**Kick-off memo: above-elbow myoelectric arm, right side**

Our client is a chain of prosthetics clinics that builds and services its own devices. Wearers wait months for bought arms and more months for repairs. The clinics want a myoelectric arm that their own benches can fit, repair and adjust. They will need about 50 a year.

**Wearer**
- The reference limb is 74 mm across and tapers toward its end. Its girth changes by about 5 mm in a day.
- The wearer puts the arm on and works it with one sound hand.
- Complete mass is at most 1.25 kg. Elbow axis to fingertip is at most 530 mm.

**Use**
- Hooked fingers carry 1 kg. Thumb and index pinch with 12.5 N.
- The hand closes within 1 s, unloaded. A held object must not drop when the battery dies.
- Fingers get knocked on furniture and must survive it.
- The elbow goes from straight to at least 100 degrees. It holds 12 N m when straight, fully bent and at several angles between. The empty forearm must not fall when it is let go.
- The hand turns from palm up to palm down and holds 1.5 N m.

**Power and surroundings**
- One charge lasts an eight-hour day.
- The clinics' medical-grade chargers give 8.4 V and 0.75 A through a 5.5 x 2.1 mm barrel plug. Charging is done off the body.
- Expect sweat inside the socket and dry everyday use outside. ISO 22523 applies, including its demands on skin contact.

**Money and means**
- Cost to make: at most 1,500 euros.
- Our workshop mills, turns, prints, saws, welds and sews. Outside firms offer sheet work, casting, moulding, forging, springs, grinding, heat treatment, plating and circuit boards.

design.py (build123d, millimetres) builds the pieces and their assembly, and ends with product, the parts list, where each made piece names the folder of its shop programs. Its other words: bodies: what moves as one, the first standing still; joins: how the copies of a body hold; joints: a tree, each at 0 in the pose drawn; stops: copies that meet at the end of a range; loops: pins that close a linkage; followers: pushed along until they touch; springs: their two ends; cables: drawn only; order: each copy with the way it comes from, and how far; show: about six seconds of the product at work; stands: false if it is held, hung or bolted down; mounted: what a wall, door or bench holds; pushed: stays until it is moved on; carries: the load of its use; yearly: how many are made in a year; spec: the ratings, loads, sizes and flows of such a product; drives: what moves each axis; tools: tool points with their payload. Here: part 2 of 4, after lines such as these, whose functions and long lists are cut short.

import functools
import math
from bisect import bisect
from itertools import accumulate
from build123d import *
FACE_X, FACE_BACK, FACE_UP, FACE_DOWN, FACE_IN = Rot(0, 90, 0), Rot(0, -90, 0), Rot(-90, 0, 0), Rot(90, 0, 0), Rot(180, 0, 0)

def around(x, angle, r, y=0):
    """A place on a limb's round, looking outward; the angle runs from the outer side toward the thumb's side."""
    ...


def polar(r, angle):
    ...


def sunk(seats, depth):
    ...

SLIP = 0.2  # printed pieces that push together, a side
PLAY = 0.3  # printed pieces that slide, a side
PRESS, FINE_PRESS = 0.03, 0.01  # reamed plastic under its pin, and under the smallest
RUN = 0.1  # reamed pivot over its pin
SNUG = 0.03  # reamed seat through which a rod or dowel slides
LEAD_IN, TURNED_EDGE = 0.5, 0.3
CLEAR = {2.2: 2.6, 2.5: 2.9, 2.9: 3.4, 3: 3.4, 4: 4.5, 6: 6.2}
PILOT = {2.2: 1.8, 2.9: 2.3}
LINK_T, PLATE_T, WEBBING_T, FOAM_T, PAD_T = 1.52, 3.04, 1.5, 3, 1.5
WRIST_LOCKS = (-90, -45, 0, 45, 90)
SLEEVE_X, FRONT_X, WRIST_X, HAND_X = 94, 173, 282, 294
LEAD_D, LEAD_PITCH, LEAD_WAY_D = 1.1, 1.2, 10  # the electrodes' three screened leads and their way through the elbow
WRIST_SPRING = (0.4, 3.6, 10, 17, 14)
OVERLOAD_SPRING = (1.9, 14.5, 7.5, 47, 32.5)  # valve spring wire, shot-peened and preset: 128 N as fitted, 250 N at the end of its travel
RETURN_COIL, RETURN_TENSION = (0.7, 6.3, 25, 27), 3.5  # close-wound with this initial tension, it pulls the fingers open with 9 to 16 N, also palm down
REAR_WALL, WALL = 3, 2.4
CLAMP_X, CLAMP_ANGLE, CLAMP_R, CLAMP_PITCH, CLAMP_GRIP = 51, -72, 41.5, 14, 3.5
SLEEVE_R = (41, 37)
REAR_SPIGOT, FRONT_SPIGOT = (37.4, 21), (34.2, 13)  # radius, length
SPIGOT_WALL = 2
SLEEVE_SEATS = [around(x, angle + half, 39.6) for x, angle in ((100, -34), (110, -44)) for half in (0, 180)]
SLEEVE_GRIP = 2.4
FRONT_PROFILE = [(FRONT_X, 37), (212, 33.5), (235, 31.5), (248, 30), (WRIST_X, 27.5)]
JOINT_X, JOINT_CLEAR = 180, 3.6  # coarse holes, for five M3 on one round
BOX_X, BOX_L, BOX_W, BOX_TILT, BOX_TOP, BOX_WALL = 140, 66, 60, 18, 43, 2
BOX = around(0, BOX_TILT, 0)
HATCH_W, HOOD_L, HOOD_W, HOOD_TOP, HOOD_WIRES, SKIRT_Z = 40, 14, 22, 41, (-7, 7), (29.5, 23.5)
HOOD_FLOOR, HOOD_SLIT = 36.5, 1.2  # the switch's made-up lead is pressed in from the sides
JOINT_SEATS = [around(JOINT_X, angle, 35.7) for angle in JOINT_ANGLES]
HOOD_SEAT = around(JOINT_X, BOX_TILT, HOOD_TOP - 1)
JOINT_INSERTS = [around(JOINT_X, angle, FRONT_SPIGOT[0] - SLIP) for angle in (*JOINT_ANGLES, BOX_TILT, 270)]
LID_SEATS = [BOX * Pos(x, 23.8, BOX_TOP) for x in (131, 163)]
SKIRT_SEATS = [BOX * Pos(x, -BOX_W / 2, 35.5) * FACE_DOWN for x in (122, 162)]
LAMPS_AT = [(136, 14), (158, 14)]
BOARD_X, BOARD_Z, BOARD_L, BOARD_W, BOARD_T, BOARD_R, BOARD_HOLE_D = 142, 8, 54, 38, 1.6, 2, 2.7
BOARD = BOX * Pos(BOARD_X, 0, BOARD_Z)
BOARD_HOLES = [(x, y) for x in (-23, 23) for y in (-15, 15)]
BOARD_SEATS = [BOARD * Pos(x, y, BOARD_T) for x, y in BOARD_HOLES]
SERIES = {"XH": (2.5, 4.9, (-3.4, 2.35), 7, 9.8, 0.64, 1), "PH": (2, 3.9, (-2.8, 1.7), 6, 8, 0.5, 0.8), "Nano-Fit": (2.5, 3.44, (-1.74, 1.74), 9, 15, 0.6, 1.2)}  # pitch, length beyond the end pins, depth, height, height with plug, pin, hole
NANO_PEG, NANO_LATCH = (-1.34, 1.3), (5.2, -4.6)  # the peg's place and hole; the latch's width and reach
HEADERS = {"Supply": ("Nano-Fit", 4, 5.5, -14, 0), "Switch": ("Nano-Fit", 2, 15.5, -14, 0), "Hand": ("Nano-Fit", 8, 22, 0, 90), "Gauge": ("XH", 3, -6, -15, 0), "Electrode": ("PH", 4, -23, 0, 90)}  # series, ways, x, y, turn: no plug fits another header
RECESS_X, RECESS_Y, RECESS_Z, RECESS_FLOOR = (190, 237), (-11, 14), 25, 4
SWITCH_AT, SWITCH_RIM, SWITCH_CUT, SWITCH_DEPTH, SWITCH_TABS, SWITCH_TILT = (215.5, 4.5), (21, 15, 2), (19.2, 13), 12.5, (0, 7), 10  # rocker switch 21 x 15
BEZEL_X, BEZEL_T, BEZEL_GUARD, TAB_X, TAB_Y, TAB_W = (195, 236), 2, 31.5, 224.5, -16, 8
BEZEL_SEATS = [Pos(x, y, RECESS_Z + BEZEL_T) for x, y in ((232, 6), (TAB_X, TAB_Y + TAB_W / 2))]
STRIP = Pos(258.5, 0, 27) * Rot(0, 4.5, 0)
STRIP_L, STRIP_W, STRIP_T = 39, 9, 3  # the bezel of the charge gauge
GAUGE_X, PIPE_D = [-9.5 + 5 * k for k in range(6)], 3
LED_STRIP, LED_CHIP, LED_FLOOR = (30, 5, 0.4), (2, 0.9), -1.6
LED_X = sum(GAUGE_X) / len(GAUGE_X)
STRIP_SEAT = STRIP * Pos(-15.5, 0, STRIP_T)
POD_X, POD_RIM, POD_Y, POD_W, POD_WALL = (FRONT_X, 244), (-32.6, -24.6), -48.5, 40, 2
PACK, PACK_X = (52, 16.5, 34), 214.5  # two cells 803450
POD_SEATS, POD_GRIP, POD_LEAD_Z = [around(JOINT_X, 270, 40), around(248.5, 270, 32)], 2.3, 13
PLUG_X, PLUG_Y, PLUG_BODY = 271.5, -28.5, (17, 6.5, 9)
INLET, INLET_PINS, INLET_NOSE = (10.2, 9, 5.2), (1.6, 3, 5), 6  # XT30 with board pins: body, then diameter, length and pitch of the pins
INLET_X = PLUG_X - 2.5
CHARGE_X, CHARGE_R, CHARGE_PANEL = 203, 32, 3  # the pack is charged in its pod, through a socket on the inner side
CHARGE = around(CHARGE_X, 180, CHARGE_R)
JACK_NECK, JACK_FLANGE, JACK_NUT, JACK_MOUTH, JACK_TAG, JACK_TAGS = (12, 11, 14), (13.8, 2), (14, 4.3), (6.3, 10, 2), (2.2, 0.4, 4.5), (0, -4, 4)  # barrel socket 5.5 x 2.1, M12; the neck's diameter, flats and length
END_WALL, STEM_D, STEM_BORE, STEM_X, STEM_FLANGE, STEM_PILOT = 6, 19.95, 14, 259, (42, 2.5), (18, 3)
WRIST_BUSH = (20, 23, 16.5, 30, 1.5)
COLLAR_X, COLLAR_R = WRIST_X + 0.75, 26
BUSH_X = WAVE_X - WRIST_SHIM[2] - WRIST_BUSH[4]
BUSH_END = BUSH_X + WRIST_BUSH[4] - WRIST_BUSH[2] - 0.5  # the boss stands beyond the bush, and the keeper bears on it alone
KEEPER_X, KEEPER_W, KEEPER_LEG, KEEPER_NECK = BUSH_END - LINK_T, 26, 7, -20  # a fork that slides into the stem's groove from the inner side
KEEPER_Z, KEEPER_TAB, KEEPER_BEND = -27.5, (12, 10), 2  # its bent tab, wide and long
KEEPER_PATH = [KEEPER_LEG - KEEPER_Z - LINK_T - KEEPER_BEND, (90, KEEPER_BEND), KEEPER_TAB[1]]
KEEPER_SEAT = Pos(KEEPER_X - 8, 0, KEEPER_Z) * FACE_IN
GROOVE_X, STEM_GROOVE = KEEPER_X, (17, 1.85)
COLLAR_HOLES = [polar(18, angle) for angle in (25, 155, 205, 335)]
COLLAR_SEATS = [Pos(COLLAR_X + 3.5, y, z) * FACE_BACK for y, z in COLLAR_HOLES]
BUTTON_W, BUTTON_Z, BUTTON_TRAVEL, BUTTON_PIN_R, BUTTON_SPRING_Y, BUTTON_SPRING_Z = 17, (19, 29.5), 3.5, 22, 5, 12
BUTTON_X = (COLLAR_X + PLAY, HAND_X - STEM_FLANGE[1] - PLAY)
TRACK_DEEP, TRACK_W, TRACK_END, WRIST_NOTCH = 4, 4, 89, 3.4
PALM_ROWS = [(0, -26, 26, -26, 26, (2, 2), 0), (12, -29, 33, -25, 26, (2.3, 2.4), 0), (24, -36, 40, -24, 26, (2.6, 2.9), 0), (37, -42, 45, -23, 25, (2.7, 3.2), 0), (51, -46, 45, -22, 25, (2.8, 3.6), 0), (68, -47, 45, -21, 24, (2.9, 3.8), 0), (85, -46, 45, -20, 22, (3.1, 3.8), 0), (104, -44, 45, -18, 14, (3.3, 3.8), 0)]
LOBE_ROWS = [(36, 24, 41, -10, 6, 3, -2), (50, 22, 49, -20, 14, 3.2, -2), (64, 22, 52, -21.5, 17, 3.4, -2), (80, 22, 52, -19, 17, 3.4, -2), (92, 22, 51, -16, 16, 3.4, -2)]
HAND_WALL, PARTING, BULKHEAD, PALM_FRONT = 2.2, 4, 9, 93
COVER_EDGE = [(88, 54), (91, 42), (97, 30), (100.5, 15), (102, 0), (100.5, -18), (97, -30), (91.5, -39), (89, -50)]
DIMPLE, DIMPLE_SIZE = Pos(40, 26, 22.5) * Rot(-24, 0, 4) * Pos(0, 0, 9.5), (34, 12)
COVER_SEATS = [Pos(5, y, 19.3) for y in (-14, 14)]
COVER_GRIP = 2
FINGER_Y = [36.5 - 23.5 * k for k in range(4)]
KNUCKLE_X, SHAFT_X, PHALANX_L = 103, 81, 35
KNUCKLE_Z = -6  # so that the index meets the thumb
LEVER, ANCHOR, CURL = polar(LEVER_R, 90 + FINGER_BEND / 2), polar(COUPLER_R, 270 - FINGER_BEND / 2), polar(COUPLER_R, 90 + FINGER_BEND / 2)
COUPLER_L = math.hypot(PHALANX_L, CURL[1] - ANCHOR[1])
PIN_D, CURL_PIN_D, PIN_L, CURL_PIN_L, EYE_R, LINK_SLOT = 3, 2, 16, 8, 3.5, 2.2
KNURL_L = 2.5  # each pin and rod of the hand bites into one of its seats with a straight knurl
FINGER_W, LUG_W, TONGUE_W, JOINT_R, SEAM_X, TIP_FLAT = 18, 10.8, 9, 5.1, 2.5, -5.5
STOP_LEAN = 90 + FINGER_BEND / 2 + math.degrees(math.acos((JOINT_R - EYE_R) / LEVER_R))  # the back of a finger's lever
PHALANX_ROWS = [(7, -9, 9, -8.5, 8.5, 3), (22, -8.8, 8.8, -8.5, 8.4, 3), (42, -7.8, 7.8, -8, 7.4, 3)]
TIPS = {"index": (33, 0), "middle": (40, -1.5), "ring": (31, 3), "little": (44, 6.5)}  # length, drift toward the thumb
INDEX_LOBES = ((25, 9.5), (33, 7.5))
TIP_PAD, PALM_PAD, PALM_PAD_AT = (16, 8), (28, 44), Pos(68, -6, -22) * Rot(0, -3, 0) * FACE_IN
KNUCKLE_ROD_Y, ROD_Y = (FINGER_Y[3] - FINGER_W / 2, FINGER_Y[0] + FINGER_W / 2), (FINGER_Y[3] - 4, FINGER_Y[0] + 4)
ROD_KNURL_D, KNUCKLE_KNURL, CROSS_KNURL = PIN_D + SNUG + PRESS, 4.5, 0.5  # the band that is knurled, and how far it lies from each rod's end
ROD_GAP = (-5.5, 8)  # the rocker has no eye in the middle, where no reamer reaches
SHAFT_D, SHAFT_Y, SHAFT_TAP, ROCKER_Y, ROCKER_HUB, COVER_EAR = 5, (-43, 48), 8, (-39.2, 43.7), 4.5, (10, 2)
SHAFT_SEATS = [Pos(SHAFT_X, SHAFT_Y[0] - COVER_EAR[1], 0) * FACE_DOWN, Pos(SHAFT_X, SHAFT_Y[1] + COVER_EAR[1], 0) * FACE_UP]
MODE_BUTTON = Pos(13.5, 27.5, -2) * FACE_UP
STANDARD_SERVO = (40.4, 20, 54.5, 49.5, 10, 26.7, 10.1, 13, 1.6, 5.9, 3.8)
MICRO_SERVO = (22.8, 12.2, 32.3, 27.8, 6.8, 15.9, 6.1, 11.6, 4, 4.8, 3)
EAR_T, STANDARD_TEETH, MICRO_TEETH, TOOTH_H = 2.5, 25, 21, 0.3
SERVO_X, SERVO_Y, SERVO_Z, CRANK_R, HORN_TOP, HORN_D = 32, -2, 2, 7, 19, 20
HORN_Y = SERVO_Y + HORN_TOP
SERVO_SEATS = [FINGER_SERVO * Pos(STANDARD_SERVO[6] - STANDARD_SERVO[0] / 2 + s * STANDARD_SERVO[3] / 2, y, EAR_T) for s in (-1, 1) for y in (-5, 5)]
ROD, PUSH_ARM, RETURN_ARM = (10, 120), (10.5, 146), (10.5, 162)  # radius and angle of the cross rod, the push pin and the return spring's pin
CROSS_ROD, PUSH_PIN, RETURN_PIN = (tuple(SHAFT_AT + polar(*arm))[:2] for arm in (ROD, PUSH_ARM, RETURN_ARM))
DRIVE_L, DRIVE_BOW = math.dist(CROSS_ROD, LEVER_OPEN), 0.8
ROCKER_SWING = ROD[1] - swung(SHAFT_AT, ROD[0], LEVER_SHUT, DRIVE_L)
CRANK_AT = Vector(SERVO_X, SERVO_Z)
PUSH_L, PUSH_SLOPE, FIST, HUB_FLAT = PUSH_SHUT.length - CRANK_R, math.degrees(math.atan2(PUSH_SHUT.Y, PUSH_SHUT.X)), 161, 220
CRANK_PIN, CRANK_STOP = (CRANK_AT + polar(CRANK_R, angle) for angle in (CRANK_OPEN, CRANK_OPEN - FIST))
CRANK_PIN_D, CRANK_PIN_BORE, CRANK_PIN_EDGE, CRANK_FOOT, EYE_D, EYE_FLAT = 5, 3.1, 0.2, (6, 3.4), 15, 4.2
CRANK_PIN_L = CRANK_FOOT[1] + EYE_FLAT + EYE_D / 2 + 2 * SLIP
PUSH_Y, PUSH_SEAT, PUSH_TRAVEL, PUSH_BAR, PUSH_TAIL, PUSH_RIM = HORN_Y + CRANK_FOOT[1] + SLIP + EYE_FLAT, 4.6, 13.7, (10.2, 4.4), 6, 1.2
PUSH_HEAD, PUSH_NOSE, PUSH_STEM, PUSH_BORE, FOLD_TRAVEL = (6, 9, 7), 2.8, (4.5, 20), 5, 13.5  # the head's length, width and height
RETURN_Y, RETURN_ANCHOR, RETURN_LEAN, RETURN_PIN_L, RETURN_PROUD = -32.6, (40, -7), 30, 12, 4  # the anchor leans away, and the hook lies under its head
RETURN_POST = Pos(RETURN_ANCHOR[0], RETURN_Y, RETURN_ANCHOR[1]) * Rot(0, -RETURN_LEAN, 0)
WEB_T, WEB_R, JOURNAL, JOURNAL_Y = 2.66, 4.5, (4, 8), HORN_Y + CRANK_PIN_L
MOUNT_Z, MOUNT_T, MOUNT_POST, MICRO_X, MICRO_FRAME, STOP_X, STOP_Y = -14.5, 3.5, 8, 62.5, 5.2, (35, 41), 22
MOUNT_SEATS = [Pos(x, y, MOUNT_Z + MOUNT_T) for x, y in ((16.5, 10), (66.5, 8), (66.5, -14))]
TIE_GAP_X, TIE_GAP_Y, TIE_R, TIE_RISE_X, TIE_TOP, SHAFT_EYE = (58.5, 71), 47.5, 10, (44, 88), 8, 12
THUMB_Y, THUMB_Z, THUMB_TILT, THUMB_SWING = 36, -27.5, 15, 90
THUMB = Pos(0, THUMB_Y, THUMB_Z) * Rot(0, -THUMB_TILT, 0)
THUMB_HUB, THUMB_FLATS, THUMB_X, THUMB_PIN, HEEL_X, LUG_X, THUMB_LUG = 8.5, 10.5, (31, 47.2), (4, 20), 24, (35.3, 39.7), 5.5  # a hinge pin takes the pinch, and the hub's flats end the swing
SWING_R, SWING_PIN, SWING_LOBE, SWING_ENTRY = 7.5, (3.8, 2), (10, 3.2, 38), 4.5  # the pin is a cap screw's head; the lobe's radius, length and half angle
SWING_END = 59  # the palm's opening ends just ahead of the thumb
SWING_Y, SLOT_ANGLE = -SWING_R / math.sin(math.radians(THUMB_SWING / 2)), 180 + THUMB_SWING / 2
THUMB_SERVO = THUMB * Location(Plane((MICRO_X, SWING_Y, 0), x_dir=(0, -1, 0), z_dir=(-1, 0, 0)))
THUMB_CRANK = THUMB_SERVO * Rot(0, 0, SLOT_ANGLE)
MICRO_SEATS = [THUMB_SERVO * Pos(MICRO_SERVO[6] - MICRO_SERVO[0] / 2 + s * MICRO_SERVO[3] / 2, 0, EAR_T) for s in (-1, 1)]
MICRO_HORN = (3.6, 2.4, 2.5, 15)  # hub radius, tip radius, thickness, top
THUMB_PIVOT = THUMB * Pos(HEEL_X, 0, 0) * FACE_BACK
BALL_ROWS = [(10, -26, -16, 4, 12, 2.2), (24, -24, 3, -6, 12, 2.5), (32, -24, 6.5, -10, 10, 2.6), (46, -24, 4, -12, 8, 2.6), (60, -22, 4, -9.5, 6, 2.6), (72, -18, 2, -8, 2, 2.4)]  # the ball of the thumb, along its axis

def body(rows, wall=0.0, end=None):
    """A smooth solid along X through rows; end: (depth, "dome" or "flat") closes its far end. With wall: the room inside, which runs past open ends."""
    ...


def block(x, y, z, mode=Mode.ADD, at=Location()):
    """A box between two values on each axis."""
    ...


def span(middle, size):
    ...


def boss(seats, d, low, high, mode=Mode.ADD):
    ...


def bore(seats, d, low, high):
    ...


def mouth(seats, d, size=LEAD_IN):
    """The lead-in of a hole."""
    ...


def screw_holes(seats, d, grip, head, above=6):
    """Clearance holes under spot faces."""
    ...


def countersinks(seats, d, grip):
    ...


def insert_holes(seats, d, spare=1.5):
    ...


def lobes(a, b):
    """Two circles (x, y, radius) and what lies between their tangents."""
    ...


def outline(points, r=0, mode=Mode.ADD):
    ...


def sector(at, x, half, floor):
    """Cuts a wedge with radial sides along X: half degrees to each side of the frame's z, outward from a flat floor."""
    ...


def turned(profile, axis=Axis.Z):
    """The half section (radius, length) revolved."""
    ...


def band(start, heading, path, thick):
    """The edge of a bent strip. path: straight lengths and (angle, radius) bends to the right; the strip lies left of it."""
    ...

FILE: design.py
def make_lead_clamp():
    with BuildPart() as clamp:
        with BuildSketch():
            RectangleRounded(CLAMP_PITCH + 7, 7.5, 2)
            with GridLocations(CLAMP_PITCH, 0, 2, 1):
                Circle(PILOT[2.9] / 2, mode=Mode.SUBTRACT)
        extrude(amount=-7)
        block(span(0, 3 * LEAD_PITCH + 0.4), (-5, 5), (0, -0.8 * LEAD_D), Mode.SUBTRACT)  # squeezes the leads by a fifth
    return clamp.part


def sleeve_skin(more=0.0):
    return turned([(0, SLEEVE_X), (SLEEVE_R[0] + more, SLEEVE_X), (SLEEVE_R[1] + more, FRONT_X), (0, FRONT_X)], Axis.X)


def make_sleeve():
    seat, step = REAR_SPIGOT[0] + SLIP, SLEEVE_X + REAR_SPIGOT[1] + 0.5
    r, end = FRONT_SPIGOT[0], FRONT_X + FRONT_SPIGOT[1]
    lid, skirt, board = sunk(LID_SEATS, BOX_WALL), sunk(SKIRT_SEATS, BOX_WALL + SLIP), sunk(BOARD_SEATS, BOARD_T)
    with BuildPart() as room:
        add(turned([(0, SLEEVE_X), (seat + LEAD_IN, SLEEVE_X), (seat, SLEEVE_X + LEAD_IN), (seat, step), (SLEEVE_R[1] - WALL + 0.3, FRONT_X - 6), (r - SPIGOT_WALL, FRONT_X - 2), (r - SPIGOT_WALL, end), (0, end)], Axis.X))
        for x, y in BOARD_HOLES:  # brackets for the board
            block((x - 3.3, x + (7 if x > 0 else 3.3)), (y - math.copysign(3.3, y), math.copysign(40, y)), (-6.5, 0), Mode.SUBTRACT, BOARD)
        bore(JOINT_INSERTS, 8, -5, 2)
    with BuildPart() as sleeve:
        add(sleeve_skin())
        add(turned([(0, FRONT_X), (r, FRONT_X), (r, end - 0.8), (r - 0.8, end), (0, end)], Axis.X))
        sector(BOX, span(BOARD_X, BOARD_L + 1.5), 36.5, 24)  # the hatch
        boss(lid, 7.2, -14, 0)
        with BuildSketch(*[Plane(at * Pos(0, -3, -3.7) * FACE_X) for at in skirt]):  # lugs for the cover's skirt
            RectangleRounded(7.4, 14, 1.5)
        extrude(amount=4, both=True)
        add(room.part, mode=Mode.SUBTRACT)
        block(span(0, BOARD_L + 1.5), span(0, HATCH_W), (0, 30), Mode.SUBTRACT, BOARD)
        screw_holes(SLEEVE_SEATS, 3, SLEEVE_GRIP, 6.4)
        insert_holes(lid + skirt + JOINT_INSERTS, 3, 2.2)
        insert_holes(board, 2.5, 1)
    return sleeve.part


def make_electronics_cover():
    with BuildPart() as cover:
        with BuildSketch(Plane.XY.offset(BOX_TOP)):
            with Locations((BOX_X, 0)):
                RectangleRounded(BOX_L, BOX_W, 4)
        extrude(amount=-BOX_TOP + 18)
        chamfer(cover.faces().sort_by(Axis.Z)[-1].edges(), 0.8)
        with BuildSketch(Plane.XY.offset(BOX_TOP - BOX_WALL)):
            with Locations((BOX_X, 0)):
                RectangleRounded(BOX_L - 2 * BOX_WALL, BOX_W - 2 * BOX_WALL, 2)
        extrude(amount=-BOX_TOP, mode=Mode.SUBTRACT)
        add(sleeve_skin(SLIP), mode=Mode.SUBTRACT)
        with BuildSketch(Plane.XZ):  # takes the sharp edge off the skirts
            outline([(SLEEVE_X, 0), (SLEEVE_X, SKIRT_Z[0]), (FRONT_X, SKIRT_Z[1]), (FRONT_X, 0)])
        extrude(amount=BOX_W, both=True, mode=Mode.SUBTRACT)
        bore([BOX.inverse() * seat for seat in LID_SEATS + SKIRT_SEATS], CLEAR[3], -BOX_WALL - 1, 1)
        bore([Pos(x, y, BOX_TOP) for x, y in LAMPS_AT], 3 - PRESS, -BOX_WALL - 1, 1)
        for y in HOOD_WIRES:
            block(span(FRONT_X, 8), span(y, 3), (30, HOOD_TOP - 1.5), Mode.SUBTRACT)
    return cover.part


@functools.cache
def front_skin(more=0.0):
    with BuildPart() as skin:
        with BuildSketch():
            with BuildLine():
                side = Spline(*[(x, r + more) for x, r in FRONT_PROFILE])
                Polyline(side @ 1, (WRIST_X, 0), (FRONT_X, 0), side @ 0)
            make_face()
        revolve(axis=Axis.X)
    return skin.part


def jack_neck(play=0.0):
    """Its two flats keep the socket from turning."""
    Circle(JACK_NECK[0] / 2 + play)
    Rectangle(2 * JACK_NECK[0], JACK_NECK[1] + 2 * play, mode=Mode.INTERSECT)


def make_front_housing():
    end, seat = [Pos(WRIST_X, 0, 0) * FACE_X], FRONT_SPIGOT[0] + SLIP
    floor, pod = RECESS_Z - RECESS_FLOOR, sunk(POD_SEATS[1:], POD_GRIP)
    keeper, inlet = sunk([KEEPER_SEAT], LINK_T), PLUG_Y + INLET[1]
    with BuildPart() as room:
        add(front_skin(-WALL))
        bore(end, 80, -END_WALL, 1)
        bore(end, WRIST_BUSH[3] + 1, BUSH_END - WRIST_X, 0)
        block((BUSH_END - 1, WRIST_X - END_WALL), (-20, inlet + INLET_PINS[1] + 2.5), (-10, 10))  # a flat on the bush's boss, under the inlet's pins
        sector(Location(), (RECESS_X[0] - 3, RECESS_X[1] + 3), 40, floor)  # pads under the switch, the gauge, the inlet, the keeper and the charging socket
        sector(Location(), (RECESS_X[1], WRIST_X), 17, floor)
        sector(around(0, 270, 0), (PLUG_X - PLUG_BODY[0] / 2 - 2, WRIST_X), 15, -inlet - 1.5)
        sector(around(0, 180, 0), (KEEPER_X - 17, KEEPER_X), 19, -KEEPER_Z - LINK_T - 2)
        sector(around(0, 180, 0), span(CHARGE_X, 22), 20, CHARGE_R - CHARGE_PANEL)
        bore(pod + keeper, 8, -6, 2)
        bore(BEZEL_SEATS, 6, -10, 0)
    with BuildPart() as hood:  # over the switch's wires
        with BuildSketch(Plane.YZ.offset(FRONT_X + SLIP)):
            with Locations((0, HOOD_TOP - 5)):
                RectangleRounded(HOOD_W, 10, 1.5)
        extrude(amount=HOOD_L - 2 * SLIP)
    with BuildPart() as housing:
        add(front_skin())
        add(BOX * hood.part)
        add(room.part, mode=Mode.SUBTRACT)
        add(turned([(0, FRONT_X), (seat + LEAD_IN, FRONT_X), (seat, FRONT_X + LEAD_IN), (seat, FRONT_X + FRONT_SPIGOT[1] + 0.5), (0, FRONT_X + FRONT_SPIGOT[1] + 0.5)], Axis.X), mode=Mode.SUBTRACT)
        for y in HOOD_WIRES:
            block((FRONT_X - 1, FRONT_X + HOOD_L + 1), span(y, 3), (HOOD_FLOOR, HOOD_TOP - 1.5), Mode.SUBTRACT, BOX)
            block((FRONT_X - 1, FRONT_X + HOOD_L + 1), (y, 2 * y), (HOOD_FLOOR, HOOD_FLOOR + HOOD_SLIT), Mode.SUBTRACT, BOX)
        bore([*JOINT_SEATS, HOOD_SEAT, POD_SEATS[0]], JOINT_CLEAR, -8, 0.5)
        bore([*JOINT_SEATS, HOOD_SEAT], 6.4, 0, 6)
        insert_holes(pod + keeper, 3, 2.5)
        with BuildSketch(Plane.XY.offset(RECESS_Z)):
            with Locations((sum(RECESS_X) / 2, sum(RECESS_Y) / 2)):
                RectangleRounded(RECESS_X[1] - RECESS_X[0], RECESS_Y[1] - RECESS_Y[0], 2)
        extrude(amount=12, taper=-12, mode=Mode.SUBTRACT)
        with BuildSketch(Plane.XY.offset(RECESS_Z)):
            with Locations((TAB_X, TAB_Y / 2)):
                RectangleRounded(TAB_W + 2 * PLAY, -TAB_Y + 2 * PLAY, 1.5)
        extrude(amount=12, taper=-12, mode=Mode.SUBTRACT)
        with BuildSketch(Plane.XY.offset(RECESS_Z)):
            with Locations(SWITCH_AT):
                Rectangle(SWITCH_CUT[0] + 3, SWITCH_CUT[1] + 1)
            with Locations((RECESS_X[0] + 2.5, sum(RECESS_Y) / 2 + 2)):
                RectangleRounded(4.4, 16, 1.5)
            with Locations((RECESS_X[0] + 2.5, SWITCH_AT[1])):  # a slot, through which the switch's wires pass to their opening
                Rectangle(SWITCH_AT[0] - RECESS_X[0], 2.4, align=(Align.MIN, Align.CENTER))
        extrude(amount=-RECESS_FLOOR - 1, mode=Mode.SUBTRACT)
        bore(BEZEL_SEATS, PILOT[2.2], -10.5, 0)
        block(span(0, STRIP_L + 2 * SLIP), span(0, STRIP_W + 2 * SLIP), (0, 6), Mode.SUBTRACT, STRIP)
        block(span(LED_X, LED_STRIP[0] + 2 * PLAY), span(0, LED_STRIP[1] + 2 * PLAY), (LED_FLOOR, 1), Mode.SUBTRACT, STRIP)
        block(span(GAUGE_X[0], 4.6), span(0, LED_STRIP[1] + 2 * PLAY), (-8, 1), Mode.SUBTRACT, STRIP)
        bore([STRIP_SEAT], PILOT[2.2], -12, 0)
        sector(around(0, 270, 0), span(PACK_X, PACK[0] + 2), 31, 20)  # the cells have room to swell
        block(span(PLUG_X, PLUG_BODY[0] + 1), (-40, PLUG_Y), span(0, PLUG_BODY[2] + 1), Mode.SUBTRACT)
        block(span(INLET_X, INLET[0] + 2 * SLIP), (-40, inlet), span(0, INLET[2] + 2 * SLIP), Mode.SUBTRACT)
        block(span(INLET_X, INLET[0] - 2), (inlet, inlet + 3), span(0, INLET[2] + 2 * SLIP), Mode.SUBTRACT)  # leaves a shoulder under each end of the inlet
        bore([CHARGE], JACK_FLANGE[0] + 2, 0, 5)
        with BuildSketch(Plane(CHARGE)):
            jack_neck(SLIP)
        extrude(amount=-CHARGE_PANEL - 1, mode=Mode.SUBTRACT)
        block((KEEPER_X - PLAY, BUSH_END), span(0, KEEPER_W + 2 * PLAY), (-40, -STEM_D / 2), Mode.SUBTRACT)
        with BuildSketch(Plane.XZ):  # the recess for the keeper's tab
            tab, face = KEEPER_X - KEEPER_BEND - KEEPER_TAB[1] - PLAY, KEEPER_Z + LINK_T
            outline([(tab, -40), (tab, face), (KEEPER_X - KEEPER_BEND, face), (KEEPER_X, face + KEEPER_BEND), (KEEPER_X, -40)])
        extrude(amount=KEEPER_TAB[0] / 2 + PLAY, both=True, mode=Mode.SUBTRACT)
        bore(end, WRIST_BUSH[1], BUSH_END - WRIST_X - 1, 0)
        bore(end, WRIST_BUSH[3] + 2 * PLAY, BUSH_X - WRIST_X, 0)
        mouth(sunk(end, WRIST_X - BUSH_X), WRIST_BUSH[1])
        with BuildSketch(Plane.YZ.offset(WRIST_X)):  # the track and notches of the wrist lock
            SlotArc(Edge.make_three_point_arc(*[polar(BUTTON_PIN_R - BUTTON_TRAVEL, 90 + a) for a in (-TRACK_END, 0, TRACK_END)]), TRACK_W)
            with Locations(*[Rot(0, 0, 90 + a) * Pos(BUTTON_PIN_R - BUTTON_TRAVEL / 2, 0, 0) for a in WRIST_LOCKS]):
                SlotOverall(BUTTON_TRAVEL + PIN_D, WRIST_NOTCH)
        extrude(amount=-TRACK_DEEP, mode=Mode.SUBTRACT)
        with BuildSketch(Plane(around(263, 35, 28))):  # two shallow marks
            SlotOverall(8, 3, rotation=90)
        extrude(amount=3, mode=Mode.SUBTRACT)
        with BuildSketch(Plane(around(226, -43, 31.5))):
            SlotOverall(8, 3)
        extrude(amount=3, mode=Mode.SUBTRACT)
    return housing.part


def make_switch_bezel():
    y, wide = sum(RECESS_Y) / 2, RECESS_Y[1] - RECESS_Y[0] - 2 * PLAY
    with BuildPart() as bezel:
        with BuildSketch(Plane.XY.offset(RECESS_Z)):
            with Locations((BEZEL_X[0] + wide / 2, y)):
                Circle(wide / 2)
            with Locations(((BEZEL_X[0] + wide / 2 + BEZEL_X[1]) / 2, y)):
                Rectangle(BEZEL_X[1] - BEZEL_X[0] - wide / 2, wide)
            with Locations((TAB_X, TAB_Y / 2)):
                RectangleRounded(TAB_W, -TAB_Y, 1.5)
        extrude(amount=BEZEL_T)
        with BuildSketch(Plane.XY.offset(RECESS_Z)):  # guard round the rocker
            lobes((BEZEL_X[0] + 7.5, 0, 6.5), (TAB_X - 11, -1, 8.5))
            with Locations(SWITCH_AT):
                Rectangle(SWITCH_RIM[0] + 1, SWITCH_RIM[1] + 1, mode=Mode.SUBTRACT)
        extrude(amount=BEZEL_GUARD - RECESS_Z)
        block(span(SWITCH_AT[0], SWITCH_CUT[0] + 0.2), span(SWITCH_AT[1], SWITCH_CUT[1]), (0, 40), Mode.SUBTRACT)
        bore(BEZEL_SEATS, CLEAR[2.2], -BEZEL_T, 0)
    return bezel.part


def make_gauge_bezel():
    with BuildPart() as strip:
        with BuildSketch():
            RectangleRounded(STRIP_L, STRIP_W, 1.5)
            with Locations(*[(x, 0) for x in GAUGE_X]):
                Circle((PIPE_D - PRESS) / 2, mode=Mode.SUBTRACT)
        extrude(amount=STRIP_T)
        bore([STRIP.inverse() * STRIP_SEAT], CLEAR[2.2], -STRIP_T, 0)
    return strip.part


def make_battery_pod():
    with BuildPart() as pod:
        with BuildSketch():
            outline([(POD_X[0], POD_RIM[0]), (POD_X[0], -42), (POD_X[0] + 7, POD_Y), (POD_X[1], POD_Y), (POD_X[1], POD_RIM[1])])
        extrude(amount=POD_W / 2, both=True)
        chamfer([e for e in pod.edges() if e.center().Y < POD_RIM[0] - 1], 1.5)  # chamfers, which print from the bed
        with BuildSketch(Plane(POD_SEATS[1])):
            with Locations((-2, 0)):
                SlotOverall(13, 9)
        extrude(amount=-5)
        add(front_skin(0.1), mode=Mode.SUBTRACT)
        block((PACK_X - PACK[0] / 2 - 1, POD_X[1] - POD_WALL), (POD_Y + POD_WALL, 0), span(0, POD_W - 2 * POD_WALL), Mode.SUBTRACT)
        screw_holes(POD_SEATS[:1], 3, 8, 6.4, 12)
        bore(POD_SEATS[1:], CLEAR[3], -5, 1)
        block(span(POD_X[1], 8), (-33, 0), span(POD_LEAD_Z, 4), Mode.SUBTRACT)
    return pod.part


def header_at(name):
    _, _, x, y, turn = HEADERS[name]
    return Pos(x, y, BOARD_T) * Rot(0, 0, turn)


def make_controller_board():
    with BuildPart() as board:
        with BuildSketch():
            RectangleRounded(BOARD_L, BOARD_W, BOARD_R)
            with Locations(*BOARD_HOLES):
                Circle(BOARD_HOLE_D / 2, mode=Mode.SUBTRACT)
            for series, ways, x, y, turn in HEADERS.values():
                pitch, *_, hole = SERIES[series]
                with Locations(Pos(x, y, 0) * Rot(0, 0, turn)):
                    with GridLocations(pitch, 0, ways, 1):
                        Circle(hole / 2, mode=Mode.SUBTRACT)
                    if series == "Nano-Fit":
                        with Locations((0, NANO_PEG[0])):
                            Circle(NANO_PEG[1] / 2, mode=Mode.SUBTRACT)
        extrude(amount=BOARD_T)
    return board.part


# ---- Wrist ----


def make_wrist_stem():
    r, flange, groove = STEM_D / 2, HAND_X - STEM_FLANGE[1], GROOVE_X
    pilot, end, inner = STEM_PILOT[0] / 2, HAND_X + STEM_PILOT[1], STEM_BORE / 2
    with BuildPart() as stem:
        add(turned([(inner, STEM_X + LEAD_IN), (inner + LEAD_IN, STEM_X), (r - LEAD_IN, STEM_X), (r, STEM_X + LEAD_IN), (r, groove), (STEM_GROOVE[0] / 2, groove), (STEM_GROOVE[0] / 2, groove + STEM_GROOVE[1]), (r, groove + STEM_GROOVE[1]), (r, flange), (STEM_FLANGE[0] / 2, flange), (STEM_FLANGE[0] / 2, HAND_X), (pilot, HAND_X), (pilot, end - LEAD_IN), (pilot - LEAD_IN, end), (inner + LEAD_IN, end), (inner, end - LEAD_IN)], Axis.X))
        bore(COLLAR_SEATS, CLEAR[3], -10, 0)
    return stem.part


def keeper_outline(end):
    """The fork as it is cut, from the tips of its legs to the end of its tab; its x points to the inner side."""
    leg, tab, gap = KEEPER_W / 2, KEEPER_TAB[0] / 2, STEM_GROOVE[0] + 2 * SLIP
    half = [(-KEEPER_LEG, leg), (-KEEPER_NECK - 3, leg), (-KEEPER_NECK + 1, tab), (end, tab)]
    with BuildSketch() as fork:
        outline([*half, *((x, -y) for x, y in half[::-1])], 1)
        Circle(gap / 2, mode=Mode.SUBTRACT)
        side = [(0, gap / 2), (2 - KEEPER_LEG, gap / 2), (-KEEPER_LEG, gap / 2 + 1)]  # with a lead-in
        outline([*side, *((x, -y) for x, y in side[::-1])], mode=Mode.SUBTRACT)
    return fork.sketch


def make_wrist_keeper():
    with BuildPart() as keeper:
        with BuildSketch(Plane.XZ):
            add(band((KEEPER_X, KEEPER_LEG), -90, KEEPER_PATH, LINK_T))
        extrude(amount=KEEPER_W / 2, both=True)
        with BuildSketch(Plane((BUSH_END, 0, 0), x_dir=(0, 0, -1), z_dir=(1, 0, 0))):
            add(keeper_outline(2 - KEEPER_Z))
        extrude(amount=-20, mode=Mode.INTERSECT)
        bore([KEEPER_SEAT], CLEAR[3], -LINK_T, 0)
    return keeper.part


BUTTON_SPRINGS = [Pos(sum(BUTTON_X) / 2, y, BUTTON_SPRING_Z) for y in (-BUTTON_SPRING_Y, BUTTON_SPRING_Y)]
BUTTON_PIN = Pos(WRIST_X - TRACK_DEEP + 0.5, 0, BUTTON_PIN_R) * FACE_X


def make_collar():
    face = [Pos(HAND_X, 0, 0) * FACE_X]
    with BuildPart() as collar:
        boss(face, 2 * COLLAR_R, COLLAR_X - HAND_X, 0)
        chamfer(collar.edges().filter_by(GeomType.CIRCLE), 0.6)
        bore(face, STEM_D + SLIP, -20, 0)
        bore(face, STEM_FLANGE[0] + 2 * SLIP, -STEM_FLANGE[1], 0)
        mouth(sunk(face, STEM_FLANGE[1]), STEM_D + SLIP)
        screw_holes(COLLAR_SEATS, 3, 8, 6)
        with BuildSketch(Plane.YZ.offset(BUTTON_X[1] + PLAY)):  # the button's pocket, with a lead-in
            half, floor = BUTTON_W / 2 + PLAY, BUTTON_Z[0] - BUTTON_TRAVEL
            lip = math.sqrt(COLLAR_R**2 - half**2) - 2 * LEAD_IN
            outline([(-half, floor), (half, floor), (half, lip), (half + 3, lip + 3), (-half - 3, lip + 3), (-half, lip)])
        extrude(amount=COLLAR_X - HAND_X, mode=Mode.SUBTRACT)
        bore(BUTTON_SPRINGS, WRIST_SPRING[1] + 0.4, 0, 6)
    return collar.part


def make_wrist_button():
    with BuildPart() as button:
        block(BUTTON_X, span(0, BUTTON_W), BUTTON_Z)
        chamfer(button.faces().sort_by(Axis.Z)[-1].edges(), 1)
        bore(BUTTON_SPRINGS, WRIST_SPRING[1] + 0.4, 0, WRIST_SPRING[4])
        bore([BUTTON_PIN], PIN_D - PRESS, 0, 20)
    return button.part


# ---- Hand ----


@functools.cache
def palm_skin(wall=0.0):
    """The hand with the lobe that holds the thumb's servo; with wall, the room inside it."""
    return body(PALM_ROWS, wall).fuse(body(LOBE_ROWS, wall, end=(6, "flat")))


def along_y(x, z, y=0):
    return Pos(x, y, z) * FACE_UP


def side_view(y=0):
    return Plane.XZ.offset(-y)

def make_palm():
    wrist, mount, cover = [FACE_BACK], sunk(MOUNT_SEATS, MOUNT_T), sunk(COVER_SEATS, COVER_GRIP)
    shaft, anchor = [along_y(SHAFT_X, 0)], (KNUCKLE_X + ANCHOR[0], KNUCKLE_Z + ANCHOR[1])
    with BuildPart() as bulkhead:
        add(body(PALM_ROWS[:3], HAND_WALL + PLAY))
        block((0, BULKHEAD), (-40, 40), (0, 40), Mode.INTERSECT)
        for seat in cover:
            block((-10, 10), span(0, 8), (0, 10), Mode.SUBTRACT, seat)
    with BuildSketch() as tie:  # the rib in plan
        (start, end), foot, boss_y = TIE_GAP_X, JOURNAL_Y + JOURNAL[1] + PLAY, ROCKER_Y[1] + PLAY
        outline([(BULKHEAD, foot), (start - (TIE_GAP_Y - foot), foot), (start, TIE_GAP_Y), (end, TIE_GAP_Y), (end + (TIE_GAP_Y - boss_y), boss_y), (TIE_RISE_X[1], boss_y), (TIE_RISE_X[1], 60), (BULKHEAD, 60)])
        fillet(tie.vertices().sort_by_distance((start, TIE_GAP_Y))[0], TIE_R)
    with BuildPart() as crest:  # where the rib stands inside the cover
        with BuildSketch(side_view(60)):
            (start, end), rise = TIE_RISE_X, TIE_TOP - PARTING
            outline([(start, PARTING), (start + rise, TIE_TOP), (end - rise, TIE_TOP), (end, PARTING)])
        extrude(amount=30)
        extrude(tie.sketch, 30, mode=Mode.INTERSECT)
        add(palm_skin(HAND_WALL + PLAY), mode=Mode.INTERSECT)
        block((SHAFT_X - COVER_EAR[0] / 2 - PLAY, 100), (SHAFT_Y[1] - PLAY, 60), (0, 20), Mode.SUBTRACT)  # room for the cover's ear
    with BuildPart() as room:
        add(palm_skin(HAND_WALL))
        extrude(tie.sketch, 30, both=True, mode=Mode.SUBTRACT)
        block((-2, BULKHEAD), (-40, 40), (-40, 40), Mode.SUBTRACT)
        with BuildSketch(side_view()):  # the beam that carries the knuckles
            outline([(82, -30), (82, -14), (86.5, -8), (86.5, 10), (110, 10), (110, -30)])
        extrude(amount=60, both=True, mode=Mode.SUBTRACT)
        bore(mount, 8, -15, 0)
        block(span(SHAFT_X, 15), (-60, ROCKER_Y[0] - PLAY), (-30, 10), Mode.SUBTRACT)
        block(span(SHAFT_X + 0.5, 16), (ROCKER_Y[1] + PLAY, 60), (-30, 10), Mode.SUBTRACT)
        block((BULKHEAD, THUMB_X[0]), (-11.5, 30), (-30, 12), Mode.SUBTRACT, THUMB)  # the heel is solid
        block((HEEL_X, LUG_X[1] + 4), (STOP_Y + PLAY - THUMB_Y, -THUMB_HUB), (-30, THUMB_LUG), Mode.SUBTRACT, THUMB)  # ties the thumb's lug to the heel
        block((0, STOP_X[1] + 3), (7, THUMB_Y - THUMB_HUB), (-30, MOUNT_Z - 0.4), Mode.SUBTRACT)
        block((-5, 5.5), span(0, 11), (0, 12), Mode.SUBTRACT, MODE_BUTTON)
        block((BULKHEAD, SERVO_X + 4), (JOURNAL_Y + WEB_T + PLAY, 60), (SERVO_Z - 6, 10), Mode.SUBTRACT)  # the crank's half bearing
        block((-1, MICRO_HORN[0] + 3), (-12, -0.5), (MICRO_SERVO[4] + MICRO_SERVO[8], MICRO_HORN[3] + 5), Mode.SUBTRACT, THUMB_SERVO)  # a saddle backs the thumb's horn against the grasp
    with BuildPart() as palm:
        add(palm_skin())
        with BuildSketch(Plane(PALM_PAD_AT)):
            RectangleRounded(PALM_PAD[0] + 2, PALM_PAD[1] + 2, 7)
        extrude(amount=-4)
        add(THUMB * body(BALL_ROWS))
        add(room.part, mode=Mode.SUBTRACT)
        block((-1, PALM_FRONT), (-60, 60), (-40, PARTING), Mode.INTERSECT)
        add([bulkhead.part, crest.part])
        boss(shaft, SHAFT_EYE, SHAFT_Y[0] + PLAY, ROCKER_Y[0] - PLAY)  # the eye for the shaft's other end
        block((86, 100), (ROCKER_Y[0] - PLAY, ROCKER_Y[1] + PLAY), (KNUCKLE_Z + 2, 10), Mode.SUBTRACT)
        block((PALM_FRONT - 2, 100), (-60, 60), (KNUCKLE_Z + 2, 10), Mode.SUBTRACT)
        for y in FINGER_Y:
            with BuildSketch(Plane(Pos(KNUCKLE_X, y, KNUCKLE_Z) * FACE_DOWN)):  # a knuckle's lug
                root = PALM_FRONT - KNUCKLE_X
                lobes((0, 0, JOINT_R), (*ANCHOR, EYE_R + 0.1))
                outline([(root - 2, 2), (root - 2, -9), (root, -9), (ANCHOR[0] + 1, ANCHOR[1] - EYE_R), (0, 0), (-2, 4.5), (root - 1, 4)])
            extrude(amount=LUG_W / 2, both=True)
            with BuildSketch(Plane(Pos(KNUCKLE_X, y, KNUCKLE_Z) * FACE_DOWN)):  # stops a finger that is knocked backward
                with Locations(Rot(0, 0, STOP_LEAN) * Pos(JOINT_R + PLAY, -4, 0)):
                    outline([(0, 0), (0, -4.6), (1.2, -7.8), (6.5, -6.5), (5.5, 0)])  # its back is a gusset to the beam
            extrude(amount=FINGER_W / 2 - PLAY, both=True)
            block((PALM_FRONT + 0.5, 115), span(y, LINK_SLOT), (-20, 10), Mode.SUBTRACT)
        bore([along_y(KNUCKLE_X, KNUCKLE_Z), along_y(*anchor)], PIN_D + SNUG, -50, 50)
        mouth([along_y(KNUCKLE_X, KNUCKLE_Z, y + LUG_W / 2) for y in FINGER_Y] + [Pos(anchor[0], y - LUG_W / 2, anchor[1]) * FACE_DOWN for y in FINGER_Y], PIN_D)
        boss([THUMB_PIVOT], 2 * THUMB_LUG - 1, HEEL_X - THUMB_X[0], 0)
        with BuildSketch(Plane(THUMB * Location(Plane.YZ)).offset(THUMB_X[0] - 4)):  # heel behind the thumb
            lobes((3, 1, 5.2), (10.5, 1, 3.5))
        extrude(amount=4)
        swing = (THUMB_X[0] - SLIP, SWING_END)  # the thumb swings through here, and its flats meet the edges
        block(swing, (-THUMB_HUB, 30), (-40, THUMB_HUB), Mode.SUBTRACT, THUMB)
        bore([THUMB * FACE_X], 2 * THUMB_HUB + 1, *swing)
        block((THUMB_X[1], swing[1]), (-THUMB_HUB - 0.8, 30), (-40, THUMB_HUB + 0.8), Mode.SUBTRACT, THUMB)
        for long, low in ((0.5, -40), (MICRO_FRAME, 0)):  # room under the rib for the servo's outer ear, and for the mount behind it
            block((THUMB_X[1], MICRO_X + long), (-THUMB_HUB - 0.8, TIE_GAP_Y - THUMB_Y), (low, THUMB_HUB + 0.8), Mode.SUBTRACT, THUMB)
        for ear, top in ((0.5, MICRO_SERVO[4] + MICRO_SERVO[8] + 0.5), (5.5, EAR_T + 2.5)):  # room for the thumb's servo, and for its ear
            block((SWING_Y, MICRO_SERVO[6] + ear), span(0, MICRO_SERVO[1] + 1), (-MICRO_SERVO[5], top), Mode.SUBTRACT, THUMB_SERVO)
        bore([THUMB * FACE_X], 2 * SWING_LOBE[0] + 1, THUMB_X[1] - SWING_LOBE[1] - PLAY, THUMB_X[1])
        with BuildSketch(Plane(THUMB_CRANK).offset(MICRO_X - THUMB_X[1])):
            micro_horn(SLIP, 2 * PLAY)
        extrude(amount=-5, mode=Mode.SUBTRACT)
        with BuildSketch(side_view(JOURNAL_Y)):  # open above and ahead, where the journal comes in
            r = (JOURNAL[0] + RUN) / 2
            with Locations(CRANK_AT):
                Circle(r)
                outline([(0, -r), (6, -r), (6, 6), (-r, 6), (-r, 0)])
        extrude(amount=-JOURNAL[1] - PLAY, mode=Mode.SUBTRACT)
        with BuildSketch(Plane(THUMB * Location(Plane.YZ)).offset(LUG_X[0])):
            Circle(THUMB_LUG)
            with Locations((-THUMB_HUB - 1, 0)):
                Rectangle(THUMB_HUB + 1, 2 * THUMB_LUG, align=(Align.MIN, Align.CENTER))
        extrude(amount=LUG_X[1] - LUG_X[0])
        bore([THUMB_PIVOT], THUMB_PIN[0] - PRESS, -THUMB_PIN[1], 1)
        bore([THUMB_PIVOT], THUMB_PIN[0] + 2, 0, 15)
        mouth([THUMB_PIVOT, THUMB * Pos(LUG_X[0], 0, 0) * FACE_BACK], THUMB_PIN[0])
        bore(shaft, SHAFT_D + RUN, -60, 60)
        for seat in sunk(SHAFT_SEATS, COVER_EAR[1]):
            block(span(0, COVER_EAR[0] + 2 * PLAY), span(0, COVER_EAR[0] + 2 * PLAY), (0, 10), Mode.SUBTRACT, seat)
        bore(wrist, STEM_PILOT[0] + SLIP, -BULKHEAD - 1, 1)
        mouth(wrist, STEM_PILOT[0] + SLIP)
        insert_holes([Pos(0, y, z) * FACE_BACK for y, z in COLLAR_HOLES], 3)
        insert_holes(cover, 2.5, 1)
        insert_holes(mount, 3, 1.2)
        block(span(0, 7.4), span(0, 6 + PLAY), (-5, 3.5), Mode.SUBTRACT, MODE_BUTTON)
        bore([MODE_BUTTON], 4.2, 0, 12)
    return palm.part


def dimple(more=0.0):
    long, r = DIMPLE_SIZE
    with BuildPart() as tool:
        with BuildSketch():
            Ellipse(long + more, r + more)
            split(bisect_by=Plane.XZ, keep=Keep.BOTTOM)
        revolve(axis=Axis.X)
    return DIMPLE * tool.part


def make_hand_cover():
    with BuildPart() as room:
        add(palm_skin(HAND_WALL))
        bore(COVER_SEATS, 7, -COVER_GRIP, 10)
        add(dimple(HAND_WALL), mode=Mode.SUBTRACT)
    with BuildPart() as cover:
        add(palm_skin())
        add(room.part, mode=Mode.SUBTRACT)
        with BuildSketch(Plane.XY.offset(PARTING)):
            with BuildLine():
                edge = Spline(*COVER_EDGE)
                Polyline(edge @ 1, (-1, COVER_EDGE[-1][1]), (-1, COVER_EDGE[0][1]), edge @ 0)
            make_face()
        extrude(amount=30, mode=Mode.INTERSECT)
        add(dimple(), mode=Mode.SUBTRACT)
        for seat in SHAFT_SEATS:  # ears, screwed to the ends of the rocker's shaft
            up = Plane(seat).y_dir.Z
            with BuildSketch(Plane(seat)):
                with Locations((0, up * (PARTING + 4 - COVER_EAR[0] / 2) / 2)):
                    RectangleRounded(COVER_EAR[0], PARTING + 4 + COVER_EAR[0] / 2, 2)
            extrude(amount=-COVER_EAR[1])
        screw_holes(SHAFT_SEATS, 3, COVER_EAR[1], 6.4)
        screw_holes(COVER_SEATS, 2.5, COVER_GRIP, 5.6)
    return cover.part


def make_servo_mount():
    long, wide, _, _, _, _, axis, *_ = STANDARD_SERVO
    case, back = (SERVO_X - axis - PLAY, SERVO_X - axis + long + PLAY), SERVO_Y - MOUNT_POST
    window, top = (SWING_Y - MICRO_SERVO[6] - PLAY, SWING_Y - MICRO_SERVO[6] + MICRO_SERVO[0] + PLAY), MICRO_SERVO[1] / 2 + PLAY
    edge, rest, arm = THUMB_Y + window[0], CRANK_STOP.Y - CRANK_FOOT[0] / 2, RETURN_ANCHOR[0] + 3.5
    held = Vector(*PUSH_PIN) - CRANK_STOP  # the link lies lowest when the fingers are held open
    with BuildPart() as mount:
        with BuildSketch(Plane.XY.offset(MOUNT_Z)):
            outline([(case[0] - MOUNT_POST - 1, back), (arm, back), (arm, RETURN_Y), (62, -18), (case[1] + MOUNT_POST, -18), (case[1] + MOUNT_POST, edge), (STOP_X[1], edge), (STOP_X[1], STOP_Y), (STOP_X[0], STOP_Y), (STOP_X[0] - 5, 14), (case[0] - MOUNT_POST - 1, 14)])
            with Locations((33, 3)):
                SlotOverall(18, 10, mode=Mode.SUBTRACT)
            with Locations((arm, (back + RETURN_Y) / 2)):  # an arm for the return spring's anchor, braced by the base
                SlotCenterToCenter(back - RETURN_Y, 6.8, rotation=90)
        extrude(amount=MOUNT_T)
        boss([RETURN_POST], 6.8, RETURN_PROUD - RETURN_PIN_L - 1, -RETURN_COIL[1] / 2 - 1)
        for x in ((case[0] - MOUNT_POST - 1, case[0]), (case[1], case[1] + MOUNT_POST)):
            block(x, (back, SERVO_Y), (MOUNT_Z, SERVO_Z + wide / 2 - 1))
        with BuildSketch(Plane.YZ.offset(STOP_X[0])):  # the crank pin's foot rests on this post
            near, far = HORN_Y + PLAY, HORN_Y + CRANK_FOOT[1] - 0.1
            outline([(near, MOUNT_Z), (near, rest), (far, rest), (far, rest - 5), (STOP_Y, rest - 8), (STOP_Y, MOUNT_Z)])
        extrude(amount=STOP_X[1] - STOP_X[0])
        with BuildSketch(Plane(THUMB * Location(Plane.YZ)).offset(MICRO_X)):
            outline([(window[0] - 7, -5), (window[0], -5), (window[0], top), (window[1], top), (window[1], -2.6), (window[1] + 4.6, -2.6), (window[1] + 4.6, top + 2), (window[0] - 7, top + 2)])
        extrude(amount=MICRO_FRAME)
        split(bisect_by=Plane.XY.offset(MOUNT_Z), keep=Keep.TOP)
        block((MICRO_X - 19, MICRO_X), (window[0] - 5.5, window[0] + SLIP), (-10, 10), Mode.SUBTRACT, THUMB)  # room for the ear, its screw and the driver
        bore([Location(Plane((CRANK_STOP.X, PUSH_Y, CRANK_STOP.Y), z_dir=(held.X, 0, held.Y)))], OVERLOAD_SPRING[1] + 2 * PLAY, 10, held.length)
        bore([RETURN_POST], PIN_D - PRESS, -20, 0)
        insert_holes(sunk(SERVO_SEATS, EAR_T), 3, 2.5)
        bore(MICRO_SEATS, PILOT[2.2], -EAR_T - MICRO_FRAME - 1, 0)
        bore(MOUNT_SEATS, CLEAR[3], -MOUNT_T, 0)
    return mount.part


PUSH_GAP, RETURN_GAP = span(PUSH_Y, PUSH_HEAD[1] + 2 * PLAY), span(RETURN_Y, RETURN_COIL[1] + 2 * PLAY)
PUSH_FORK, RETURN_FORK = (FINGER_Y[1] + LINK_SLOT / 2, FINGER_Y[0] - LINK_SLOT / 2), (ROD_Y[0], ROD_Y[0] + RETURN_PIN_L)


def make_rocker():
    hub, rod, push, back = (0, 0, ROCKER_HUB), polar(*ROD), polar(*PUSH_ARM), polar(*RETURN_ARM)
    slots = [*(span(y, LINK_SLOT) for y in FINGER_Y), PUSH_GAP]
    flange, rim, face = OVERLOAD_SPRING[1] / 2, PUSH_SEAT + OVERLOAD_SPRING[4] + PUSH_RIM, PUSH_L - PUSH_HEAD[0]
    with BuildPart() as rocker:
        for eye, (start, end) in ((rod, ROD_Y), (push, PUSH_FORK), (back, (RETURN_FORK[0], RETURN_GAP[0])), (back, (RETURN_GAP[1], RETURN_FORK[1]))):
            with BuildSketch(side_view(end)):
                lobes(hub, (*eye, EYE_R))
            extrude(amount=end - start)
        for slot in slots:
            block((-20, 20), slot, (-20, 20), Mode.SUBTRACT)
        bore([along_y(*rod)], 2 * EYE_R + 1, *ROD_GAP)
        bore([along_y(*back)], 2 * EYE_R + 2 * PLAY, *RETURN_GAP)  # room for the return spring's hook
        boss([along_y(0, 0)], 2 * ROCKER_HUB, *ROCKER_Y)
        shut = Pos(push[0], PUSH_Y, push[1]) * Rot(0, -ROCKER_SWING - PUSH_SLOPE, 0) * Pos(-PUSH_L, 0, 0)  # the link at the fist, where its flange passes the hub
        add(shut * turned([(0, 0), (flange + PLAY, 0), (flange + PLAY, rim + 2 * PLAY), (PUSH_HEAD[1] / 2, face + 3 * PLAY), (0, face + 3 * PLAY)], Axis.X), mode=Mode.SUBTRACT)
        block((1.5, 10), PUSH_GAP, (-10, 10), Mode.SUBTRACT, Rot(0, -HUB_FLAT, 0))
        bore([along_y(0, 0)], SHAFT_D + 2 * RUN, -50, 50)
        bore([along_y(*rod)], PIN_D + SNUG, -50, 50)
        for eye, fork in ((push, PUSH_FORK), (back, RETURN_FORK)):
            bore([along_y(*eye)], PIN_D - PRESS, *fork)
        bore([along_y(*push)], CLEAR[3], PUSH_FORK[1], 50)  # the push pin passes the last eye
        mouth([Pos(rod[0], y, rod[1]) * FACE_DOWN for y in (ROD_Y[0], ROD_GAP[1], *(slot[1] for slot in slots))], PIN_D, 0.4)
        mouth([along_y(*push, PUSH_FORK[1]), Pos(back[0], RETURN_FORK[0], back[1]) * FACE_DOWN], PIN_D, 0.3)
        mouth([Pos(0, ROCKER_Y[0], 0) * FACE_DOWN], SHAFT_D + 2 * RUN)
    return rocker.part


def make_rocker_shaft():
    long = SHAFT_Y[1] - SHAFT_Y[0]
    ends = [FACE_IN, Pos(0, 0, long)]
    with BuildPart() as shaft:
        boss([Location()], SHAFT_D, 0, long)
        chamfer(shaft.edges().filter_by(GeomType.CIRCLE), TURNED_EDGE)
        bore(ends, 3, -SHAFT_TAP, 0)
        bore(ends, 2.5, -SHAFT_TAP - 1.5, 0)
    return shaft.part


def pin(d, long):
    with BuildPart() as piece:
        boss([Location()], d, 0, long)
        chamfer(piece.edges().filter_by(GeomType.CIRCLE), d / 10)
    return piece.part


def knurled_rod(long, start):
    with BuildPart() as piece:
        add(pin(PIN_D, long))
        boss([Location()], ROD_KNURL_D, start, start + KNURL_L)
    return piece.part


def make_knuckle_rod():
    """Slides through the fingers and their lugs, and is knurled in the last lug."""
    long = KNUCKLE_ROD_Y[1] - KNUCKLE_ROD_Y[0]
    return knurled_rod(long, long - KNUCKLE_KNURL - KNURL_L)


def make_cross_rod():
    """Slides through its eyes, and is knurled at the end that goes in last."""
    return knurled_rod(ROD_Y[1] - ROD_Y[0], CROSS_KNURL)


def make_crank_pin():
    (foot, high), r, inner, edge = CRANK_FOOT, CRANK_PIN_D / 2, CRANK_PIN_BORE / 2, CRANK_PIN_EDGE
    return turned([(inner, 0), (foot / 2, 0), (foot / 2, high), (r, high), (r, CRANK_PIN_L - edge), (r - edge, CRANK_PIN_L), (inner, CRANK_PIN_L)])


def web_outline():
    with BuildSketch() as web:
        SlotCenterPoint((CRANK_R / 2, 0), (CRANK_R, 0), 2 * WEB_R)
    return web.sketch


def make_crank_web():
    with BuildPart() as web:
        with BuildSketch():
            add(web_outline())
            Circle((JOURNAL[0] - PRESS) / 2, mode=Mode.SUBTRACT)
        extrude(amount=WEB_T)
        countersinks([Pos(CRANK_R, 0, WEB_T)], 3, WEB_T)
    return web.part


def link_bar(more=0.0):
    Circle(PUSH_BAR[0] / 2 + more)
    Rectangle(PUSH_BAR[1] + 2 * more, 2 * PUSH_BAR[0], mode=Mode.INTERSECT)


def make_link_eye():
    """A collar on the crank pin, which slides along the yoke's bar and seats the spring."""
    with BuildPart() as eye:
        boss([FACE_X], EYE_D, -PUSH_SEAT, PUSH_SEAT)
        block((-PUSH_SEAT, CRANK_FOOT[0] / 2 + PLAY), (-EYE_D, -EYE_FLAT), (-10, 10), Mode.SUBTRACT)
        with BuildSketch(Plane.YZ):
            link_bar(0.25)
        extrude(amount=PUSH_SEAT, both=True, mode=Mode.SUBTRACT)
        bore([along_y(0, 0)], CRANK_PIN_D + RUN, -10, 10)
    return eye.part


def make_link_yoke():
    """The spring lies round its slotted bar. The slot's end holds the preload against the crank pin, and the eye meets the bar's shoulder before the spring is solid."""
    seat, r, slot, face = PUSH_SEAT + OVERLOAD_SPRING[4], OVERLOAD_SPRING[1] / 2, CRANK_PIN_D + 2 * SLIP, PUSH_L - PUSH_HEAD[0]
    bar, shoulder = PUSH_BAR[0] / 2, PUSH_SEAT + PUSH_TRAVEL
    with BuildPart() as yoke:
        add(turned([(0, shoulder), (bar, shoulder), (bar, seat), (r, seat), (r, seat + PUSH_RIM), (PUSH_HEAD[1] / 2, face), (0, face)], Axis.X))
        with BuildSketch(Plane.YZ.offset(shoulder)):
            link_bar()
        extrude(amount=-shoulder - PUSH_TAIL)
        with BuildSketch(side_view()):
            with Locations((PUSH_TRAVEL / 2 + RUN, 0)):
                SlotOverall(PUSH_TRAVEL + slot, slot)
        extrude(amount=r, both=True, mode=Mode.SUBTRACT)
        bore([Pos(face, 0, 0) * FACE_X], PUSH_BORE, -PUSH_STEM[1] - 1, 0)
        mouth([Pos(face, 0, 0) * FACE_X], PUSH_BORE, 0.3)
    return yoke.part


def make_push_rod():
    """Its head bears on the yoke's face, and its stem slides in the yoke's bore."""
    (long, wide, high), r, end = PUSH_HEAD, PUSH_STEM[0] / 2, -PUSH_HEAD[0] - PUSH_STEM[1]
    with BuildPart() as rod:
        with BuildSketch(side_view()):
            outline([(-long, -high / 2), (0, -PUSH_NOSE), (0, PUSH_NOSE), (-long, high / 2)])
            Circle(PUSH_NOSE)
            Circle((PIN_D + RUN) / 2, mode=Mode.SUBTRACT)
        extrude(amount=wide / 2, both=True)
        add(turned([(0, end), (r - LEAD_IN, end), (r, end + LEAD_IN), (r, -long), (0, -long)], Axis.X))
        mouth([along_y(0, 0, wide / 2)], PIN_D + RUN, 0.3)
    return rod.part


def link(long, waist, pins, bow=0):
    with BuildPart() as piece:
        with BuildSketch() as flat:
            if bow:
                SlotArc(Edge.make_three_point_arc((0, 0), (long / 2, -bow), (long, 0)), waist)
            else:
                Rectangle(long, waist, align=(Align.MIN, Align.CENTER))
            for x, d in zip((0, long), pins):
                with Locations((x, 0)):
                    Circle(d / 2 + 1.6)
            fillet([v for v in flat.vertices() if 0.5 < v.X < long - 0.5 and abs(v.Y) > 0.01], 1.5)
            for x, d in zip((0, long), pins):
                with Locations((x, 0)):
                    Circle((d + RUN) / 2, mode=Mode.SUBTRACT)
        extrude(amount=LINK_T)
    return piece.part


def make_drive_link():
    """Slightly bowed, to pass over the rocker's hub."""
    return link(DRIVE_L, 4, (PIN_D, PIN_D), bow=DRIVE_BOW)


def make_coupling_link():
    return link(COUPLER_L, 3, (PIN_D, CURL_PIN_D))


def make_phalanx():
    start, fork = PHALANX_ROWS[0][0], PHALANX_L + CURL[0] - 3.3
    with BuildPart() as phalanx:
        add(body(PHALANX_ROWS))
        with BuildSketch(side_view()):
            outline([(start - 1, 10), (start - 1, -3), (8.5, -3), (11, -7.7), (fork, -7.7), (fork + 1.5, -JOINT_R + 0.1), (PHALANX_L, -JOINT_R + 0.1), (PHALANX_L + SEAM_X, 0), (PHALANX_L + SEAM_X, 10)])
            with Locations((PHALANX_L, 0)):
                Circle(JOINT_R - 0.1)
        extrude(amount=10, both=True, mode=Mode.INTERSECT)
        with BuildSketch(side_view()):  # cheeks, with the lever that the drive link pushes
            lobes((0, 0, JOINT_R), (*LEVER, EYE_R))
            outline([(0, -2.8), (10, -2.8), (10, 3), (start, 5.5), (LEVER[0] + 1, LEVER[1] + EYE_R - 0.2), (0, 0)])
        extrude(amount=FINGER_W / 2 - 0.3, both=True)
        with BuildSketch(side_view()):
            outline([(-15, 15), (-15, -10), (12, -10), (12, 5), (start, 5.8), (start, 15)])
        extrude(amount=LUG_W / 2 + PLAY, both=True, mode=Mode.SUBTRACT)
        block((fork, 50), span(0, TONGUE_W + 2 * PLAY), (-10, 10), Mode.SUBTRACT)
        block((0, 50), span(0, LINK_SLOT + 0.4), (-5.3, 5.9), Mode.SUBTRACT)
        bore([along_y(0, 0)], PIN_D + RUN, -10, 10)
        mouth([along_y(0, 0, FINGER_W / 2 - 0.3), along_y(0, 0, -LUG_W / 2 - PLAY)], PIN_D + RUN, 0.3)
        bore([along_y(*LEVER), along_y(PHALANX_L, 0)], PIN_D - PRESS, -10, 10)
    return phalanx.part


def index_outline():
    for x, r in INDEX_LOBES:
        with Locations((x, 0)):
            Circle(r)


def fingertip(name):
    long, drift = TIPS[name]
    rows = [(x, drift * f - half, drift * f + half, -8, top, 2.7, 0) for x, f, half, top in ((SEAM_X + PLAY, 0, 7.9, 7.5), (long / 2, 0.35, 7.5, 6.8), (long, 0.85, 6.5, 5.2))]
    with BuildPart() as tip:
        add(body(rows, end=(8, "dome")))
        if name == "index":  # broad lobes that carry the pinch pad
            with BuildSketch(Plane.XY.offset(TIP_FLAT)):
                index_outline()
            extrude(amount=3.5)
            with Locations((INDEX_LOBES[1][0] + 0.7, 0, -2.5)):
                Sphere(INDEX_LOBES[1][1] - 1)
        split(bisect_by=Plane.XY.offset(TIP_FLAT), keep=Keep.TOP)
        with BuildSketch(side_view()):
            Circle(JOINT_R + PLAY)
            Rectangle(JOINT_R + PLAY, 10, align=(Align.MIN, Align.MAX))
        extrude(amount=10, both=True, mode=Mode.SUBTRACT)
        with BuildSketch(side_view()):  # tongue, with the lever that the coupling link pushes
            lobes((0, 0, -TIP_FLAT), (*CURL, 2.7))
            outline([(0, TIP_FLAT), (8, TIP_FLAT), (8, 5.5), (SEAM_X, 6.6), (CURL[0], CURL[1] + 2.6), (0, 0)])
        extrude(amount=TONGUE_W / 2, both=True)
        with BuildSketch(side_view()):
            outline([(-12, 12), (-12, -8), (0.6, -8), (2.2, 2), (-0.5, 12)])
        extrude(amount=LINK_SLOT / 2, both=True, mode=Mode.SUBTRACT)
        bore([along_y(0, 0)], PIN_D + RUN, -10, 10)
        bore([along_y(*CURL)], CURL_PIN_D - FINE_PRESS, -10, 10)
    return tip.part


def make_index_tip():
    return fingertip("index")


def make_middle_tip():
    return fingertip("middle")


def make_ring_tip():
    return fingertip("ring")
